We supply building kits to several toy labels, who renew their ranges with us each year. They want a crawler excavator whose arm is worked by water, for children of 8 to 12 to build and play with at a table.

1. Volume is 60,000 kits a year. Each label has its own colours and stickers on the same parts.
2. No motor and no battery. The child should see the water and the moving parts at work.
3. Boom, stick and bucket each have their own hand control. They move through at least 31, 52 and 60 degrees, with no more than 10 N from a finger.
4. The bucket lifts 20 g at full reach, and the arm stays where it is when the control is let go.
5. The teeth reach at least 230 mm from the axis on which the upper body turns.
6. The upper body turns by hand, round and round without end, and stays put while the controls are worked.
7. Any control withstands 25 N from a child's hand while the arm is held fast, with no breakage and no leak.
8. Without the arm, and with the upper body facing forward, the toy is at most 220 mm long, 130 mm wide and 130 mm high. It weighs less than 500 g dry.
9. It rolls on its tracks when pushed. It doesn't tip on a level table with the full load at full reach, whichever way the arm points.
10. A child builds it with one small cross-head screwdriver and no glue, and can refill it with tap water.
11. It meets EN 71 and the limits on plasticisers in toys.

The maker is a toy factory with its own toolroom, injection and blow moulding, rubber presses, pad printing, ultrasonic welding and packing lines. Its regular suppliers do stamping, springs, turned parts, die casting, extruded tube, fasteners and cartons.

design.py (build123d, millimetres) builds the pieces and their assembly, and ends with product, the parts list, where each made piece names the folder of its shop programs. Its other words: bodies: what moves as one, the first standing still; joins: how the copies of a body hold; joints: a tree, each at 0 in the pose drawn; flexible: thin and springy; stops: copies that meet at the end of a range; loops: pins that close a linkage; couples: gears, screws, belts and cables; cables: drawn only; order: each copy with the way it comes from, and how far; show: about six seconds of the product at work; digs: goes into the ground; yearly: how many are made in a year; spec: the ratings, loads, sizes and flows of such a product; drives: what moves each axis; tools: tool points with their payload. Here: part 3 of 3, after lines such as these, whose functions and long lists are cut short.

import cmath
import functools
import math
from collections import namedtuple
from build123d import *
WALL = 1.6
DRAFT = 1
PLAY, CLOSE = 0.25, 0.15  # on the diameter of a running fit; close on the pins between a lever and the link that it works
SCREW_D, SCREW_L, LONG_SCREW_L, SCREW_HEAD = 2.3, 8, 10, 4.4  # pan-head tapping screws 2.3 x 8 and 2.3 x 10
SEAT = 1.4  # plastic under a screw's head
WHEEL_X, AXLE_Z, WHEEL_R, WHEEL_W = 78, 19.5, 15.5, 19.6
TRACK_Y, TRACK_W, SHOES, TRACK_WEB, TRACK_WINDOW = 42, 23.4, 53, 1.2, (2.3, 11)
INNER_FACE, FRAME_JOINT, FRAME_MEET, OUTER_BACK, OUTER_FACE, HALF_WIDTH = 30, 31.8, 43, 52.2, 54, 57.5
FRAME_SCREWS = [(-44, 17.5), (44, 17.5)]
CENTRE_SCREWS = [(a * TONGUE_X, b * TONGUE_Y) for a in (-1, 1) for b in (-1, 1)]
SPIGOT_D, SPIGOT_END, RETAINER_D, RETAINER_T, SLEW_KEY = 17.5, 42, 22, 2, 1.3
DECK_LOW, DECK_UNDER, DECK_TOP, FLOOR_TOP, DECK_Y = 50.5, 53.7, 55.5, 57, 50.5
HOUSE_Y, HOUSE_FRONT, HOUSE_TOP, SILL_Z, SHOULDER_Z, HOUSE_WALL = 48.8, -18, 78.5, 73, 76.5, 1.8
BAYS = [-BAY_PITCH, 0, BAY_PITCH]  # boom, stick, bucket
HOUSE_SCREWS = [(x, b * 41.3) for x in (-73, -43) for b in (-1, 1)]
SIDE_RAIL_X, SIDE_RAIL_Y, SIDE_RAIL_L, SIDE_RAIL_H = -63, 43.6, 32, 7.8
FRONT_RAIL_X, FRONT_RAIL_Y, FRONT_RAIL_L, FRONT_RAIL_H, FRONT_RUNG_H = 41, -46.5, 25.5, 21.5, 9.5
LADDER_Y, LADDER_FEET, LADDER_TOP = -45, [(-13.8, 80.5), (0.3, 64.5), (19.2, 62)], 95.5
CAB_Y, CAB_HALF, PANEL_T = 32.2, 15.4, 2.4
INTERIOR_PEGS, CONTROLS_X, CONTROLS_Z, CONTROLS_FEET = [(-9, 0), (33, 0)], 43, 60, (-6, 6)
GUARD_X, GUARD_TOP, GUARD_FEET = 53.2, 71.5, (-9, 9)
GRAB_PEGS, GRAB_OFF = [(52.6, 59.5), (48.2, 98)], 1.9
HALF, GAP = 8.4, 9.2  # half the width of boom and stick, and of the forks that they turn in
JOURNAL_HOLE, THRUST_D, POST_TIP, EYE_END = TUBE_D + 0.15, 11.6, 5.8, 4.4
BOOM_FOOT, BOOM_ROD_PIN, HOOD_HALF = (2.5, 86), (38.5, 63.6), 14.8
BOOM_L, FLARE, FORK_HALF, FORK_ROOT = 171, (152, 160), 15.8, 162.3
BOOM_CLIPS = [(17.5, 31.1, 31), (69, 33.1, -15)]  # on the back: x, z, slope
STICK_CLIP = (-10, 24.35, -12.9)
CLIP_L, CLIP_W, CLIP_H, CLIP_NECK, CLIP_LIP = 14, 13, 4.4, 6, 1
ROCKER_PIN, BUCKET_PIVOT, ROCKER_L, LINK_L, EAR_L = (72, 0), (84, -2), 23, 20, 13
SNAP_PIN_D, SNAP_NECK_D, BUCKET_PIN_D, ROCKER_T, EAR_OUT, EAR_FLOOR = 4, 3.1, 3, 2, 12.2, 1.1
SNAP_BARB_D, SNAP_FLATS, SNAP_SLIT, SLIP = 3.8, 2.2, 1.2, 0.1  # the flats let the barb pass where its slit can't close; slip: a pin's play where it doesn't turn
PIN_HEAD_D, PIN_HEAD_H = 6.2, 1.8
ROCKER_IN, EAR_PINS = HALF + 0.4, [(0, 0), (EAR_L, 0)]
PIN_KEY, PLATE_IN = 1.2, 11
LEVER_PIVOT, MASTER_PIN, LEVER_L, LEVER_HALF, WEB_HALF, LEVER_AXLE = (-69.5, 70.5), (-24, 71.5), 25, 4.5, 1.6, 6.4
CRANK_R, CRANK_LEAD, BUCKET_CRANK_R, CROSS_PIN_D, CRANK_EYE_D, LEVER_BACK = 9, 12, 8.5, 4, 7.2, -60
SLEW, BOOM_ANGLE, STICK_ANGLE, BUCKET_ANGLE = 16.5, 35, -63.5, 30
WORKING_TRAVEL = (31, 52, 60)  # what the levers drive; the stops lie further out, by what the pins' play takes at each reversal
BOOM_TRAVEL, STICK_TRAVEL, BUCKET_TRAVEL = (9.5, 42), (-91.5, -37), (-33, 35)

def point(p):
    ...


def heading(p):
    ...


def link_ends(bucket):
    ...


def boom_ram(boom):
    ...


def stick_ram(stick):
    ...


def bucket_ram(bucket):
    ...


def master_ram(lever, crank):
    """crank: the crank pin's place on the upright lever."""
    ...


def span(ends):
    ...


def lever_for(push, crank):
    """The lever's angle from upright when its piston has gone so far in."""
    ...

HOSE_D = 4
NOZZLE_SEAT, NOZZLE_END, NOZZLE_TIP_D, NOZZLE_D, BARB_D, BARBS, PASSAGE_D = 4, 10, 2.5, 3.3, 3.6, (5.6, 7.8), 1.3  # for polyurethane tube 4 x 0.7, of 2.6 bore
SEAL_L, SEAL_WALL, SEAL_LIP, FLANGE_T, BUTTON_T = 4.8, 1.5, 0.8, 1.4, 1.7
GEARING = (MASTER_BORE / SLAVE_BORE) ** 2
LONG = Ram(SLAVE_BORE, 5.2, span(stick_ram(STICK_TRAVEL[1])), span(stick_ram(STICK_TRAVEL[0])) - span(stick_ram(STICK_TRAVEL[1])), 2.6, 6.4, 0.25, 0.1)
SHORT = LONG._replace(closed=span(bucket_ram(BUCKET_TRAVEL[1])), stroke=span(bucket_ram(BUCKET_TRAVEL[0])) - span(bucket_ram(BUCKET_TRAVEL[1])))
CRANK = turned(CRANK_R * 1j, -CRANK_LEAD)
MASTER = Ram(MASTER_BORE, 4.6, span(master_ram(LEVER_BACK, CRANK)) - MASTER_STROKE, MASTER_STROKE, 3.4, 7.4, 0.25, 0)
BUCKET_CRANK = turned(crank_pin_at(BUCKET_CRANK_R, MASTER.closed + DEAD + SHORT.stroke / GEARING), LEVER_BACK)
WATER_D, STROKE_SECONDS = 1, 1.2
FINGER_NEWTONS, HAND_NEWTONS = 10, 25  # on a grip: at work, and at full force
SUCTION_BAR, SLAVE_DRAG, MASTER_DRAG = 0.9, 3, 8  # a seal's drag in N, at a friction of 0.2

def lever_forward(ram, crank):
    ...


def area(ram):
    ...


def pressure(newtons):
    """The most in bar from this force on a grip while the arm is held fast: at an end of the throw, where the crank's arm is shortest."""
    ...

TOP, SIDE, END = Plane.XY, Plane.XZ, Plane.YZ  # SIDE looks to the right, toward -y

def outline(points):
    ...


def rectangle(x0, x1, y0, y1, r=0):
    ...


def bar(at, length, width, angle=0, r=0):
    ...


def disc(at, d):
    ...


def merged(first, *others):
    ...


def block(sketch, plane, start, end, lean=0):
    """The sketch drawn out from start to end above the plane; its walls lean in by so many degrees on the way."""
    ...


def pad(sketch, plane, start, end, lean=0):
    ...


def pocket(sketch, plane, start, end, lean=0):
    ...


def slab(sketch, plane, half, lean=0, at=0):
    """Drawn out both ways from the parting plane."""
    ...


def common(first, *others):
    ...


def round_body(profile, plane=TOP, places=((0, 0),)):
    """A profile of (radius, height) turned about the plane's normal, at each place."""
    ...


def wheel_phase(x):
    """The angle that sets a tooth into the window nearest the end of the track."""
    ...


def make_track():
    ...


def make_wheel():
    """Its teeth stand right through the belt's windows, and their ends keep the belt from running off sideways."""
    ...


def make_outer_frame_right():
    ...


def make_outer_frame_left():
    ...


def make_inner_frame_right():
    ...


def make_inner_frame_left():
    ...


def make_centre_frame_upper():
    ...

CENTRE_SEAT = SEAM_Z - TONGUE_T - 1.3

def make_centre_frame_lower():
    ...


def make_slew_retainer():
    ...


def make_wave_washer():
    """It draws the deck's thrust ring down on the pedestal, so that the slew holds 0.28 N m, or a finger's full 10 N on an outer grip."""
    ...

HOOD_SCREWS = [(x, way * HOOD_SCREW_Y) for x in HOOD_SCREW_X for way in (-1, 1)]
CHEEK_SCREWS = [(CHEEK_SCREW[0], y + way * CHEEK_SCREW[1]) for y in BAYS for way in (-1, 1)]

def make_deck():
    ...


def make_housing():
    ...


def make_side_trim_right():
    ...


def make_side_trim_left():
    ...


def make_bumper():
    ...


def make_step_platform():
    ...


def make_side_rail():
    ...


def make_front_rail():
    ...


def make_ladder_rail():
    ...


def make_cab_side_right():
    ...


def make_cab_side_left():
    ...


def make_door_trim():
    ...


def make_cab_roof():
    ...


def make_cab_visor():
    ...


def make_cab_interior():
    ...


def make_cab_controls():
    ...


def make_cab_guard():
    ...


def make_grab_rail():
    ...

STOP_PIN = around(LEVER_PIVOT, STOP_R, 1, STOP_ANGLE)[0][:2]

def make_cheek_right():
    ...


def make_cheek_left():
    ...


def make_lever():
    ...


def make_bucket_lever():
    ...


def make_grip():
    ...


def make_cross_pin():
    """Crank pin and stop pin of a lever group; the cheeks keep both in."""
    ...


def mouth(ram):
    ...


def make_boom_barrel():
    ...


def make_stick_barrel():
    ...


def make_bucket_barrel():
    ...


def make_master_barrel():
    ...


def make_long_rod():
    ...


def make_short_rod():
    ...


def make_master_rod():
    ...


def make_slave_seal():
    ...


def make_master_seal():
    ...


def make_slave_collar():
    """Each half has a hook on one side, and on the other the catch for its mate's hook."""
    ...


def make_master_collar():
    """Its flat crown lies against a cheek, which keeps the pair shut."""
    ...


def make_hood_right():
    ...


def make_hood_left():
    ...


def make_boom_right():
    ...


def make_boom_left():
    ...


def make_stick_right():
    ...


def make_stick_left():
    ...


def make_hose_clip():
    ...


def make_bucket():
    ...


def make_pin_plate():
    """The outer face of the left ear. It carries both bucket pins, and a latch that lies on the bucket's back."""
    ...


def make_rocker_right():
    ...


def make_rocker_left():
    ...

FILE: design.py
@functools.cache
def make_rocker_pin():
    """A slotted head at one end; the other is split, and snaps through the far rocker. A key keeps the split in line with the load."""
    r, neck, barb, head, grip = SNAP_PIN_D / 2, SNAP_NECK_D / 2, SNAP_BARB_D / 2, PIN_HEAD_D / 2, ROCKER_IN + ROCKER_T
    catch, end = grip + SLIP, grip + PIN_HEAD_H
    with BuildPart() as pin:
        add(round_body([(0, end), (head - 0.5, end - 0.1), (head, end - 0.6), (head, grip), (r, grip), (r, 0.05 - ROCKER_IN), (neck, 0.05 - ROCKER_IN), (neck, -catch),
                        (barb, -catch), (barb, -catch - 0.4), (neck - 0.2, -end), (0, -end)], SIDE))
        pad(rectangle(-PIN_KEY / 2, PIN_KEY / 2, -grip, -ROCKER_IN - 0.1), TOP, 0, r + 0.7)
        pocket([rectangle(-SNAP_SLIT / 2, SNAP_SLIT / 2, y0, y1) for y0, y1 in ((grip - 6, end + 1), (-end - 1, 0.7 - end))], TOP, -4, 4)
        for way in (-1, 1):
            pocket(rectangle(-3, 3, catch, end + 1), TOP, way * SNAP_FLATS / 2, way * 4)
    return pin.part


def link_bores(way):
    return block([disc((0, 0), SNAP_PIN_D + CLOSE), disc((LINK_L, 0), BUCKET_PIN_D + CLOSE)], SIDE, way * (HALF + 1), way * 2)


@functools.cache
def make_bucket_link():
    eye = LONG.cross / 2 + 0.25
    with BuildPart() as link:
        side = merged(disc((0, 0), 7.4), disc((LINK_L, 0), 6.2), rectangle(0, LINK_L, -2, 2))
        plan = rectangle(-5, LINK_L + 5, -HALF - 0.1, HALF + 0.1) - [outline(both_y) for both_y in ([(-6, -eye), (4.5, -eye), (7.5, -5.6), (7.5, 5.6), (4.5, eye), (-6, eye)], [(10.5, -5.6), (LINK_L + 6, -5.6), (LINK_L + 6, 5.6), (10.5, 5.6)])]
        add(common(slab(plan, TOP, 4, DRAFT), block(side, SIDE, -10, 10)))
        add(link_bores(1) + link_bores(-1), mode=Mode.SUBTRACT)
    return link.part


def tapping_screw(length):
    r, head = SCREW_D / 2, SCREW_HEAD / 2
    with BuildPart() as screw:
        add(round_body([(0, -length), (0.25, -length), (r, 1.8 - length), (r, 0), (head, 0), (head, 1.1), (1.45, 1.9), (0, 1.9)]))
        pocket(merged(bar((0, 0), 2.4, 0.6), bar((0, 0), 0.6, 2.4)), TOP, 1.9, 0.8)
    return screw.part


@functools.cache
def make_screw():
    return tapping_screw(SCREW_L)


@functools.cache
def make_long_screw():
    return tapping_screw(LONG_SCREW_L)


# ---- Where the pieces stand
def placed(frame, at, angle=0, y=0):
    """At (x, z) of a frame, raised by the angle."""
    x, z = (at.real, at.imag) if isinstance(at, complex) else at[:2]
    return frame * Pos(x, y, z) * Rot(0, -angle, 0)


def aimed(frame, ends, y=0):
    return placed(frame, ends[0], heading(ends[1] - ends[0]), y)


GROUND, HOUSE = Location(), Rot(0, 0, SLEW)
CAB = HOUSE * Pos(0, CAB_Y, 0)
BOOM_AT = placed(HOUSE, BOOM_FOOT, BOOM_ANGLE)
STICK_AT = placed(BOOM_AT, (BOOM_L, 0), STICK_ANGLE)
BUCKET_AT = placed(STICK_AT, BUCKET_PIVOT, BUCKET_ANGLE)
ROCKER_AT = aimed(STICK_AT, (point(ROCKER_PIN), link_ends(BUCKET_ANGLE)[0]))
LINK_AT = aimed(STICK_AT, link_ends(BUCKET_ANGLE))
CIRCUITS, RAMS, CRANKS = ("boom", "stick", "bucket"), (LONG, LONG, SHORT), (CRANK, CRANK, BUCKET_CRANK)
SLAVE_ENDS = (boom_ram(BOOM_ANGLE), stick_ram(STICK_ANGLE), bucket_ram(BUCKET_ANGLE))
SLAVES = [aimed(frame, ends) for frame, ends in zip((HOUSE, BOOM_AT, STICK_AT), SLAVE_ENDS)]
SLAVE_RODS = [at * Pos(span(ends), 0, 0) for at, ends in zip(SLAVES, SLAVE_ENDS)]
OUT = [span(ends) - ram.closed for ends, ram in zip(SLAVE_ENDS, RAMS)]
LEVER_ANGLES = [lever_for(out / GEARING, crank) for out, crank in zip(OUT, CRANKS)]
LEVERS = [placed(HOUSE, LEVER_PIVOT, -angle, y) for angle, y in zip(LEVER_ANGLES, BAYS)]
MASTER_ENDS = [master_ram(angle, crank) for angle, crank in zip(LEVER_ANGLES, CRANKS)]
MASTERS = [aimed(HOUSE, ends, y) * Rot(180, 0, 0) for ends, y in zip(MASTER_ENDS, BAYS)]
MASTER_RODS = [at * Pos(span(ends), 0, 0) for at, ends in zip(MASTERS, MASTER_ENDS)]
CROSS_PINS = [placed(at, crank) for at, crank in zip(LEVERS, CRANKS)] + [placed(HOUSE, STOP_PIN, 0, y) for y in BAYS]
WHEELS = [placed(GROUND, (x, AXLE_Z), wheel_phase(x), way * TRACK_Y) for way in (-1, 1) for x in (-WHEEL_X, WHEEL_X)]
CLIPS = [placed(BOOM_AT, c, c[2]) for c in BOOM_CLIPS] + [placed(STICK_AT, STICK_CLIP, STICK_CLIP[2])]
UPWARD, FROM_RIGHT, FROM_LEFT = Rot(180, 0, 0), Rot(90, 0, 0), Rot(-90, 0, 0)

SCREWS = {
    "right frame": [Pos(x, SEAT - FRAME_MEET, z) * FROM_LEFT for x, z in FRAME_SCREWS],
    "left frame": [Pos(x, FRAME_MEET - SEAT, z) * FROM_RIGHT for x, z in FRAME_SCREWS],
    "slew": [HOUSE * Pos(0, 0, SPIGOT_END - RETAINER_T) * UPWARD],
    "housing": [HOUSE * Pos(x, y, DECK_UNDER) * UPWARD for x, y in HOUSE_SCREWS],
    "levers": [HOUSE * Pos(x, y, DECK_UNDER) * UPWARD for x, y in CHEEK_SCREWS],
    "hood": [HOUSE * Pos(x, y, DECK_UNDER) * UPWARD for x, y in HOOD_SCREWS],
    "boom foot": [placed(HOUSE, BOOM_FOOT, 0, POST_TIP - SEAT) * FROM_RIGHT],
    "boom tip": [placed(BOOM_AT, (BOOM_L, 0), 0, POST_TIP - SEAT) * FROM_RIGHT],
}


def seal_at(rod, ram):
    return rod * Pos(ram.start + SEAL_L - ram.closed, 0, 0)


def collars_at(barrel_at, ram, turn=0):
    return [barrel_at * Pos(mouth(ram), 0, 0) * Rot(turn + half, 0, 0) for half in (0, 180)]


SLAVE_COLLARS = [at for barrel_at, ram, turn in zip(SLAVES, RAMS, (0, 0, 90)) for at in collars_at(barrel_at, ram, turn)]
MASTER_COLLARS = [at for barrel_at in MASTERS for at in collars_at(barrel_at, MASTER, 90)]

if __name__ == "__main__":
    assembly = Compound(children=[
        GROUND * make_centre_frame_upper(),  # Centre frame upper-1
        GROUND * make_centre_frame_lower(),  # Centre frame lower-1
        GROUND * make_outer_frame_right(),  # Outer frame right-1
        GROUND * make_outer_frame_left(),  # Outer frame left-1
        GROUND * make_inner_frame_right(),  # Inner frame right-1
        GROUND * make_inner_frame_left(),  # Inner frame left-1
        *[at * make_wheel() for at in WHEELS],  # Wheel
        *[Pos(0, way * TRACK_Y, 0) * make_track() for way in (-1, 1)],  # Track
        HOUSE * Pos(0, 0, SPIGOT_END) * make_slew_retainer(),  # Slew retainer-1
        HOUSE * Pos(0, 0, SPIGOT_END) * make_wave_washer(),  # Wave washer-1
        HOUSE * make_deck(),  # Deck-1
        HOUSE * make_housing(),  # Housing-1
        HOUSE * make_side_trim_right(),  # Side trim right-1
        HOUSE * make_side_trim_left(),  # Side trim left-1
        HOUSE * make_bumper(),  # Bumper-1
        HOUSE * make_step_platform(),  # Step platform-1
        *[HOUSE * Pos(SIDE_RAIL_X, way * SIDE_RAIL_Y, HOUSE_TOP) * make_side_rail() for way in (-1, 1)],  # Side rail
        HOUSE * Pos(FRONT_RAIL_X, FRONT_RAIL_Y, FLOOR_TOP) * Rot(0, 0, 90) * make_front_rail(),  # Front rail-1
        HOUSE * Pos(0, LADDER_Y, 0) * make_ladder_rail(),  # Ladder rail-1
        CAB * make_cab_side_right(),  # Cab side right-1
        CAB * make_cab_side_left(),  # Cab side left-1
        CAB * make_door_trim(),  # Door trim-1
        CAB * make_cab_roof(),  # Cab roof-1
        CAB * make_cab_visor(),  # Cab visor-1
        CAB * make_cab_interior(),  # Cab interior-1
        CAB * Pos(CONTROLS_X, 0, CONTROLS_Z) * make_cab_controls(),  # Cab controls-1
        CAB * Pos(GUARD_X, 0, DECK_TOP) * make_cab_guard(),  # Cab guard-1
        CAB * Pos(0, CAB_HALF + PANEL_T / 2 + GRAB_OFF, 0) * make_grab_rail(),  # Grab rail-1
        *[HOUSE * Pos(0, y, 0) * make_cheek_right() for y in BAYS],  # Cheek right
        *[HOUSE * Pos(0, y, 0) * make_cheek_left() for y in BAYS],  # Cheek left
        *[at * make_lever() for at in LEVERS[:2]],  # Lever
        LEVERS[2] * make_bucket_lever(),  # Bucket lever-1
        *[at * Pos(0, 0, LEVER_L) * make_grip() for at in LEVERS],  # Grip
        *[at * make_cross_pin() for at in CROSS_PINS],  # Cross pin
        *[at * make_master_barrel() for at in MASTERS],  # Master barrel
        *[at * make_master_rod() for at in MASTER_RODS],  # Master rod
        *[seal_at(at, MASTER) * make_master_seal() for at in MASTER_RODS],  # Master seal
        *[at * make_master_collar() for at in MASTER_COLLARS],  # Master collar
        HOUSE * make_hood_right(),  # Hood right-1
        HOUSE * make_hood_left(),  # Hood left-1
        BOOM_AT * make_boom_right(),  # Boom right-1
        BOOM_AT * make_boom_left(),  # Boom left-1
        STICK_AT * make_stick_right(),  # Stick right-1
        STICK_AT * make_stick_left(),  # Stick left-1
        *[at * make_hose_clip() for at in CLIPS],  # Hose clip
        BUCKET_AT * make_bucket(),  # Bucket-1
        BUCKET_AT * make_pin_plate(),  # Pin plate-1
        ROCKER_AT * Pos(0, -ROCKER_IN - ROCKER_T / 2, 0) * make_rocker_right(),  # Rocker right-1
        ROCKER_AT * Pos(0, ROCKER_IN + ROCKER_T / 2, 0) * make_rocker_left(),  # Rocker left-1
        *[ROCKER_AT * Pos(x, 0, 0) * Rot(0, 0, turn) * Rot(0, -90, 0) * make_rocker_pin() for x, turn in ((0, 180), (ROCKER_L, 0))],  # Rocker pin
        LINK_AT * make_bucket_link(),  # Bucket link-1
        SLAVES[0] * make_boom_barrel(),  # Boom barrel-1
        SLAVES[1] * make_stick_barrel(),  # Stick barrel-1
        SLAVES[2] * make_bucket_barrel(),  # Bucket barrel-1
        *[at * make_long_rod() for at in SLAVE_RODS[:2]],  # Long rod
        SLAVE_RODS[2] * make_short_rod(),  # Short rod-1
        *[seal_at(at, ram) * make_slave_seal() for at, ram in zip(SLAVE_RODS, RAMS)],  # Slave seal
        *[at * make_slave_collar() for at in SLAVE_COLLARS],  # Slave collar
        *[at * make_screw() for group in SCREWS.values() for at in group],  # Screw
        *[Pos(x, y, CENTRE_SEAT) * UPWARD * make_long_screw() for x, y in CENTRE_SCREWS],  # Long screw
    ])


# ---- The product
DARK, WHITE, BLUE, BLACK = "#505254 plastic", "white plastic", "#1b7fd8 clear plastic", "black rubber"
MOULDINGS = {
    ("ABS", DARK): ["Centre frame upper", "Centre frame lower", "Outer frame right", "Outer frame left", "Inner frame right", "Inner frame left", "Wheel", "Deck", "Side trim right", "Side trim left", "Bumper",
                    "Step platform", "Side rail", "Front rail", "Ladder rail", "Door trim", "Cab roof", "Cab interior", "Cab controls", "Cab guard", "Grab rail", "Lever", "Bucket lever", "Hood right", "Hood left", "Boom right", "Boom left",
                    "Stick right", "Stick left", "Hose clip", "Bucket", "Rocker right", "Rocker left", "Bucket link"],
    ("ABS", WHITE): ["Housing", "Cab side right", "Cab side left", "Cab visor", "Cheek right", "Cheek left", "Grip", "Master collar"],
    ("acetal (POM)", WHITE): ["Master rod", "Long rod", "Short rod", "Slave collar"],
    ("acetal (POM)", DARK): ["Slew retainer", "Cross pin", "Pin plate", "Rocker pin"],
    ("PC", BLUE): ["Master barrel", "Boom barrel", "Stick barrel", "Bucket barrel"],
    ("rubber NBR", BLACK): ["Master seal", "Slave seal"],
    ("rubber NR", BLACK): ["Track"],
}
SLAVE_BARRELS, SLAVE_ROD_NAMES = ("Boom barrel-1", "Stick barrel-1", "Bucket barrel-1"), ("Long rod-1", "Long rod-2", "Short rod-1")
LEVER_NAMES, WHEEL_NAMES = ("Lever-1", "Lever-2", "Bucket lever-1"), ("right idler", "right sprocket", "left idler", "left sprocket")


def where(frame, x=0, y=0, z=0):
    return [round(v, 3) for v in (frame * Pos(x, y, z)).position]


def way(frame, x=0, y=0, z=0):
    return [round(v, 6) for v in ((frame * Pos(x, y, z)).position - frame.position).normalized()]


def screws(group):
    first = sum(len(SCREWS[g]) for g in list(SCREWS)[:list(SCREWS).index(group)])
    return [f"Screw-{first + k + 1}" for k in range(len(SCREWS[group]))]


RIGHT, LEFT, UP, DOWN = way(HOUSE, y=-1), way(HOUSE, y=1), [0, 0, 1], [0, 0, -1]


def hinge(name, on, moves, frame, travel=None, axis=RIGHT, **more):
    return {"name": name, "type": "hinge", "on": on, "moves": moves, "at": where(frame), "axis": axis, **({"range": [round(v, 2) for v in travel]} if travel else {}), **more}


def put(*copies, side=None, travel=30):
    return {"put": list(copies), **({"from": side, "travel": travel} if side else {})}


def cylinder_steps(name, barrel_name, rod, cap, collar, k, frame, ram, collar_way):
    halves = [f"{collar}-{2 * k + n}" for n in (1, 2)]
    return [{"group": f"{name} piston", "steps": [put(rod), put(cap, side=way(frame, x=-1), travel=10)]},
            {"group": name, "steps": [put(barrel_name), put(f"@{name} piston", side=way(frame, x=1), travel=round(mouth(ram))),
                                      put(halves[0], side=collar_way, travel=15), put(halves[1], side=[-v for v in collar_way], travel=15)]}]


def line(d, finish, points):
    return {"d": d, "finish": finish, "through": [[body, where(frame, *at), way(frame, *toward)] for body, frame, at, toward in points]}


def water(k):
    """The column from piston to piston: out through the master's passage, along the hose, in through the slave's."""
    name, back, on = CIRCUITS[k], (-1, 0, 0), (1, 0, 0)
    master = [(f"{name} master rod", MASTERS[k], (master_face(k), 0, 0), back), (f"{name} master barrel", MASTERS[k], (0.8, 0, 0), back), (f"{name} master barrel", MASTERS[k], (0, 0, 0.8), (0, 0, 1))]
    elbow = [(f"{name} barrel", SLAVES[k], (0, 0, 0.8), (0, 0, -1))] if name == "boom" else []
    return [*master, *HOSES[k], *elbow, (f"{name} barrel", SLAVES[k], (0.8, 0, 0), on), (f"{name} rod", SLAVES[k], (RAMS[k].start + OUT[k], 0, 0), on)]


def master_face(k):
    return MASTER.start + span(MASTER_ENDS[k]) - MASTER.closed


def under_clip(body, k, side):
    return [(body, CLIPS[k], (x, side * (WALL / 2 + HOSE_D / 2 + 0.15), CLIP_H / 2 + 0.1), (1, 0, 0)) for x in (-CLIP_L / 2, CLIP_L / 2)]


def from_master(k):
    return f"{CIRCUITS[k]} master barrel", MASTERS[k], (0, 0, NOZZLE_END), (0, 0, 1)


def to_ram(k):
    x, z = (0, 1) if CIRCUITS[k] == "boom" else (-1, 0)
    return f"{CIRCUITS[k]} barrel", SLAVES[k], (x * NOZZLE_END, 0, z * NOZZLE_END), (-x, 0, -z)


def free_loop(*points):
    return [("house", HOUSE, at, toward) for at, toward in points]


def over_boom(side):
    return [*under_clip("boom", 0, side), ("boom", BOOM_AT, (42, 3 * side, 40.9), (1, 0, 0)), *under_clip("boom", 1, side)]


# The loops behind the boom's foot flatten as the boom sinks, and keep 10 mm in hand; the arch over the stick's tail keeps 5. The hoses slide under their clips
HOSES = [
    [from_master(0), *free_loop(((-14, -26, 99), (1, 0, 1.1)), ((12, -26, 107.5), (1, 0, -0.05)), ((55, -24, 95), (1, 0.1, -0.45))),
     ("boom", HOUSE, (82, -18, 86), (1, 0.4, 0)), ("boom", HOUSE, (95, -8, 104), (0, 0.3, 1)), to_ram(0)],
    [from_master(1), *free_loop(((-26, 1, 91.5), (-1, 0.1, 0.8)), ((-31, -1.5, 101), (0, -0.6, 1)), ((-27, -6.5, 107.5), (1, -0.6, 0.5)), ((-16.5, -7, 109), (1, 0.4, -0.1))), *over_boom(-1), to_ram(1)],
    [from_master(2), *free_loop(((-28.5, 26, 98), (-0.8, -0.55, 1)), ((-32.5, 15.5, 105), (0.05, -1, 0.2)), ((-23, 2.5, 106), (1, -0.3, 0))), *over_boom(1),
     ("boom", BOOM_AT, (101, 3, 43), (1, -0.15, 0.7)), ("boom", BOOM_AT, (148, -7, 66), (1, 0.1, -0.2)), *under_clip("stick", 2, 1), to_ram(2)],
]
bodies = {
    "undercarriage": [],
    **{name: [f"Wheel-{k + 1}"] for k, name in enumerate(WHEEL_NAMES)},
    "house": ["Deck-1", "Slew retainer-1", "Wave washer-1", "Housing-1", "Side trim right-1", "Side trim left-1", "Bumper-1", "Step platform-1", "Side rail-1", "Side rail-2", "Front rail-1", "Ladder rail-1", "Cab side right-1",
              "Cab side left-1", "Door trim-1", "Cab roof-1", "Cab visor-1", "Cab interior-1", "Cab controls-1", "Cab guard-1", "Grab rail-1", "Hood right-1", "Hood left-1",
              "Cross pin-4", "Cross pin-5", "Cross pin-6", *(f"Cheek {side}-{n}" for side in ("right", "left") for n in (1, 2, 3)), *(s for g in ("slew", "housing", "levers", "hood", "boom foot") for s in screws(g))],
    "boom": ["Boom right-1", "Boom left-1", "Hose clip-1", "Hose clip-2", *screws("boom tip")],
    "stick": ["Stick right-1", "Stick left-1", "Hose clip-3"],
    "bucket": ["Bucket-1", "Pin plate-1"],
    "rockers": ["Rocker right-1", "Rocker left-1", "Rocker pin-1", "Rocker pin-2"],
    "bucket link": ["Bucket link-1"],
}
joins = [[a, b, "press"] for a, b in (
    ("Side trim right-1", "Housing-1"), ("Side trim left-1", "Housing-1"), ("Bumper-1", "Housing-1"), ("Side rail-1", "Housing-1"), ("Side rail-2", "Housing-1"), ("Step platform-1", "Deck-1"), ("Front rail-1", "Deck-1"),
    ("Ladder rail-1", "Step platform-1"), ("Cab side right-1", "Deck-1"), ("Cab side left-1", "Deck-1"), ("Cab roof-1", "Cab side right-1"), ("Cab roof-1", "Cab side left-1"), ("Cab visor-1", "Cab side right-1"),
    ("Cab visor-1", "Cab side left-1"), ("Cab interior-1", "Deck-1"), ("Cab controls-1", "Cab interior-1"), ("Cab guard-1", "Deck-1"), ("Grab rail-1", "Cab side left-1"),
    ("Door trim-1", "Cab side left-1"), ("Hood left-1", "Hood right-1"),
    ("Boom left-1", "Boom right-1"), ("Stick left-1", "Stick right-1"), ("Inner frame right-1", "Outer frame right-1"), ("Inner frame left-1", "Outer frame left-1"))]
joins += [["Pin plate-1", "Bucket-1", "snap"], ["Rocker pin-1", "Rocker right-1", "snap"], ["Rocker pin-2", "Rocker left-1", "snap"]]
joints = [
    hinge("slew", "undercarriage", "house", Pos(0, 0, DECK_LOW), axis=UP, holds_by=["Wave washer-1", "Centre frame upper-1"]),
    *(hinge(name, "undercarriage", name, at, axis=[0, 1, 0]) for name, at in zip(WHEEL_NAMES, WHEELS)),
    hinge("boom", "house", "boom", BOOM_AT, [a - BOOM_ANGLE for a in BOOM_TRAVEL]),
    hinge("stick", "boom", "stick", STICK_AT, [a - STICK_ANGLE for a in STICK_TRAVEL]),
    hinge("bucket", "stick", "bucket", BUCKET_AT, [a - BUCKET_ANGLE for a in BUCKET_TRAVEL]),
    hinge("rockers", "stick", "rockers", ROCKER_AT),
    hinge("bucket link", "rockers", "bucket link", LINK_AT),
]
loops = [{"between": ["bucket link", "bucket"], "at": where(BUCKET_AT, EAR_L), "axis": RIGHT}]
# The toy is pushed along by hand: the tracks run on the floor and turn the wheels, and neither wheel drives the other
couples = [{"follows": WHEEL_NAMES[k], "drive": WHEEL_NAMES[k + 1], "between": [f"Wheel-{k + 1}", f"Wheel-{k + 2}"], "belt": f"Track-{k // 2 + 1}"} for k in (0, 2)]
stops, drives, flows, units = [], [], [], []
for k, (name, ram, carrier, driven) in enumerate(zip(CIRCUITS, RAMS, CIRCUITS[:1] + CIRCUITS[:2], ("house", "stick", "rockers"))):
    n, pair, angle, forward, pushed = k + 1, (2 * k + 1, 2 * k + 2), LEVER_ANGLES[k], lever_forward(ram, CRANKS[k]), OUT[k] / GEARING
    bodies.update({
        f"{name} lever": [LEVER_NAMES[k], f"Grip-{n}", f"Cross pin-{n}"],
        f"{name} master barrel": [f"Master barrel-{n}", *(f"Master collar-{c}" for c in pair)],
        f"{name} master rod": [f"Master rod-{n}", f"Master seal-{n}"],
        f"{name} barrel": [SLAVE_BARRELS[k], *(f"Slave collar-{c}" for c in pair)],
        f"{name} rod": [SLAVE_ROD_NAMES[k], f"Slave seal-{n}"],
    })
    joins += [[f"Grip-{n}", LEVER_NAMES[k], "press"], [f"Cross pin-{n}", LEVER_NAMES[k], "press"], [f"Cheek left-{n}", f"Cheek right-{n}", "press"],
              [f"Master seal-{n}", f"Master rod-{n}", "snap"], [f"Slave seal-{n}", SLAVE_ROD_NAMES[k], "snap"],
              *([f"{collar}-{pair[1]}", f"{collar}-{pair[0]}", join] for collar, join in (("Master collar", "press"), ("Slave collar", "snap")))]
    joints += [
        hinge(f"{name} lever", "house", f"{name} lever", LEVERS[k], [LEVER_BACK - angle, forward - angle], LEFT, holds_by=[f"Master seal-{n}", f"Master barrel-{n}"]),
        hinge(f"{name} master swing", "house", f"{name} master barrel", MASTERS[k]),
        {"name": f"{name} master", "type": "slide", "on": f"{name} master barrel", "moves": f"{name} master rod", "at": where(MASTERS[k], mouth(MASTER)), "axis": way(MASTERS[k], x=-1),
         "range": [round(-pushed, 2), round(ram.stroke / GEARING - pushed, 2)], "holds_by": [f"Master seal-{n}", f"Master barrel-{n}"]},
        hinge(f"{name} ram swing", carrier, f"{name} barrel", SLAVES[k]),
        {"name": f"{name} ram", "type": "slide", "on": f"{name} barrel", "moves": f"{name} rod", "at": where(SLAVES[k], mouth(ram)), "axis": way(SLAVES[k], x=1),
         "range": [round(-OUT[k], 2), round(ram.stroke - OUT[k], 2)], "holds_by": [f"Slave seal-{n}", SLAVE_BARRELS[k]]},
    ]
    loops += [{"between": [f"{name} master rod", f"{name} lever"], "at": where(MASTER_RODS[k]), "axis": RIGHT}, {"between": [f"{name} rod", driven], "at": where(SLAVE_RODS[k]), "axis": RIGHT}]
    stops += [{"joint": f"{name} lever", "at": round(at - angle, 2), "between": [LEVER_NAMES[k], stop]} for at, stop in ((LEVER_BACK, "Housing-1"), (forward, f"Cross pin-{n + 3}"))]
    # Nothing is pulled through the hose: the water in it pushes the slave out, and air pushes it back when the master draws
    couples.append({"follows": f"{name} ram", "drive": f"{name} master", "ratio": round(GEARING, 4), "cable": True})
    # A finger on the lever is the only power. Both forces are net of the seals' drag: rated is what suction draws in with, peak what the finger pushes out with at mid throw
    draw, push = SUCTION_BAR / 10 * area(ram) - SLAVE_DRAG, (FINGER_NEWTONS * LEVER_L / abs(CRANKS[k]) - MASTER_DRAG) / GEARING - SLAVE_DRAG
    drives.append({"joint": f"{name} ram", "by": [SLAVE_BARRELS[k], SLAVE_ROD_NAMES[k]], "rated": round(draw, 1), "peak": round(push, 1), "speed": round(ram.stroke / STROKE_SECONDS)})
    nozzle = (0, 0, NOZZLE_END - 1) if name == "boom" else (1 - NOZZLE_END, 0, 0)
    flows += [{"of": "water", "bar": pressure(FINGER_NEWTONS), "in": where(MASTERS[k], MASTER.start - 1), "out": where(MASTERS[k], z=NOZZLE_END - 1), "bore": WATER_D},
              {"of": "water", "bar": pressure(FINGER_NEWTONS), "in": where(SLAVES[k], *nozzle), "out": where(SLAVES[k], ram.start - 1), "bore": WATER_D}]
    # Each pair is filled before it is built in. Both cylinders are pumped under water, nozzle up, until no air comes, and the hose is pushed on the ram and flushed;
    # with the ram right out and the master right in, the free end goes on the master under water. That is the measure: the lever stops as the ram is out
    units += cylinder_steps(f"{name} master", f"Master barrel-{n}", f"Master rod-{n}", f"Master seal-{n}", "Master collar", k, MASTERS[k], MASTER, way(MASTER_COLLARS[2 * k], z=1))
    units += cylinder_steps(f"{name} ram", SLAVE_BARRELS[k], SLAVE_ROD_NAMES[k], f"Slave seal-{n}", "Slave collar", k, SLAVES[k], ram, way(SLAVE_COLLARS[2 * k], z=1))
    units += [
        {"group": f"{name} crank", "steps": [put(LEVER_NAMES[k]), put(f"Grip-{n}", side=way(LEVERS[k], z=1), travel=10), put(f"@{name} master", side=way(LEVERS[k], x=1)), put(f"Cross pin-{n}", side=RIGHT, travel=20)]},
        {"group": f"{name} lever unit", "steps": [put(f"Cheek right-{n}"), put(f"@{name} crank", side=LEFT), put(f"Cross pin-{n + 3}", side=LEFT), put(f"Cheek left-{n}", side=LEFT)]},
    ]
for k, (side, out) in enumerate((("right", -1), ("left", 1))):
    # A track is an endless band: it is stretched over the wheels, and comes off over the outer frame without a tool
    units.append({"group": f"{side} crawler", "steps": [
        put(f"Outer frame {side}-1"), put(f"Wheel-{2 * k + 1}", f"Wheel-{2 * k + 2}", side=[0, -out, 0], travel=35), {"put": [f"Track-{k + 1}"], "in_place": "wound"},
        put(f"Inner frame {side}-1", side=[0, -out, 0]), put(*screws(f"{side} frame"), side=[0, -out, 0])]})
units += [
    {"group": "stick", "steps": [
        put("Stick right-1"), put("Hose clip-3", side=LEFT), put("@bucket ram", side=LEFT), put("@stick ram", side=LEFT), put("Stick left-1", side=LEFT),
        put("Bucket-1", side=way(STICK_AT, x=1)), put("Bucket link-1", side=way(LINK_AT, z=1)), put("Pin plate-1", side=LEFT),
        put("Rocker right-1", side=RIGHT), put("Rocker left-1", side=LEFT), put("Rocker pin-1", side=LEFT), put("Rocker pin-2", side=RIGHT)]},
    {"group": "boom", "steps": [
        put("Boom right-1"), put("Hose clip-1", "Hose clip-2", side=LEFT), put("@stick", side=LEFT, travel=45), put("@boom ram", side=LEFT), put("Boom left-1", side=LEFT), put(*screws("boom tip"), side=RIGHT)]},
    {"group": "arm", "steps": [put("Hood right-1"), put("@boom", side=LEFT, travel=45), put("Hood left-1", side=LEFT), put(*screws("boom foot"), side=RIGHT)]},
    {"group": "cab", "steps": [
        put("Cab side right-1"), put("Cab visor-1", side=LEFT), put("Cab side left-1", side=LEFT), put("Cab roof-1", side=UP), put("Grab rail-1", "Door trim-1", side=LEFT)]},
    {"group": "upper body", "steps": [
        put("Deck-1"), put("Housing-1", side=UP), put(*screws("housing"), side=DOWN), put("Side trim right-1", side=RIGHT), put("Side trim left-1", side=LEFT), put("Bumper-1", side=way(HOUSE, x=-1)),
        put("Step platform-1", side=UP), put("Ladder rail-1", side=UP), put("Front rail-1", side=UP), put("Side rail-1", "Side rail-2", side=UP),
        *(put(f"@{name} lever unit", side=UP, travel=40) for name in CIRCUITS), put(*screws("levers"), side=DOWN), put("@arm", side=UP, travel=70), put(*screws("hood"), side=DOWN),
        put("Cab interior-1", side=UP), put("Cab controls-1", side=UP), put("Cab guard-1", side=UP), put("@cab", side=UP, travel=60),
        put("Centre frame upper-1", side=DOWN), put("Wave washer-1", side=DOWN), put("Slew retainer-1", side=DOWN), put(*screws("slew"), side=DOWN)]},
]

product = {
    "name": "Water-hydraulic crawler excavator kit",
    "yearly": 60000,
    "pieces": {**{name: {"folder": name.lower().replace(" ", "_"), "material": material, "finish": finish} for (material, finish), names in MOULDINGS.items() for name in names},
               "Screw": {"bought": f"TAPPING {SCREW_D}x{SCREW_L}"}, "Long screw": {"bought": f"TAPPING {SCREW_D}x{LONG_SCREW_L}"},
               "Wave washer": {"bought": "wave spring washer for bearing 608, 21.6 x 17.8 x 0.3, 2.1 high, 35 N/mm", "material": "spring steel", "finish": "bright steel", "grams": 0.28, "flexible": True}},
    "bodies": bodies,
    "joins": joins,
    "joints": joints,
    "stops": stops,
    "loops": loops,
    "couples": couples,
    "drives": drives,
    "tools": [{"on": "Bucket-1", "at": where(BUCKET_AT, 20, 0, -20), "payload_kg": 0.02}],
    # There is no electrical supply. Right lever to the boom, middle lever to the stick, left lever to the bucket; 2.3 ml a full stroke.
    # Each hose, 4 x 2.6 polyurethane of 90 Shore A, bursts at 24 bar, stands a full vacuum and bends to a radius of 7.
    "cables": [*(line(HOSE_D, "#27b4ee clear plastic", points) for points in HOSES), *(line(WATER_D, "clear", water(k)) for k in range(len(HOSES)))],
    "order": [*units, put("@upper body"), put("@right crawler", side=[0, -1, 0]), put("@left crawler", side=[0, 1, 0]), put("Centre frame lower-1", side=DOWN), put(*(f"Long screw-{n + 1}" for n in range(len(CENTRE_SCREWS))), side=DOWN)],
    "show": [
        {"move": {"boom lever": -72, "stick lever": -40}, "seconds": 1.3},
        {"move": {"stick lever": 45, "bucket lever": 43}, "seconds": 1.3},
        {"move": {"boom lever": 15}, "seconds": 1},
        {"move": {"slew": 90}, "seconds": 1.3},
        {"move": {"stick lever": -30, "bucket lever": 0}, "seconds": 1},
        {"move": {"slew": 0, "boom lever": 0, "stick lever": 0}, "seconds": 1.3},
    ],
    "digs": ["Bucket-1"],
    "spec": {
        "grams": 440,
        "work": [{"drive": f"{name} lever", "by": "finger", "out": name, "travel": travel} for name, travel in zip(CIRCUITS, WORKING_TRAVEL)],
        "loads": [*({"joint": f"{name} lever", "newtons": HAND_NEWTONS} for name in CIRCUITS),
                  *({"in": copy, "bar": pressure(HAND_NEWTONS)} for copy in (*SLAVE_BARRELS, "Master barrel-1", "Master barrel-2", "Master barrel-3"))],
        "flows": flows,
    },
}
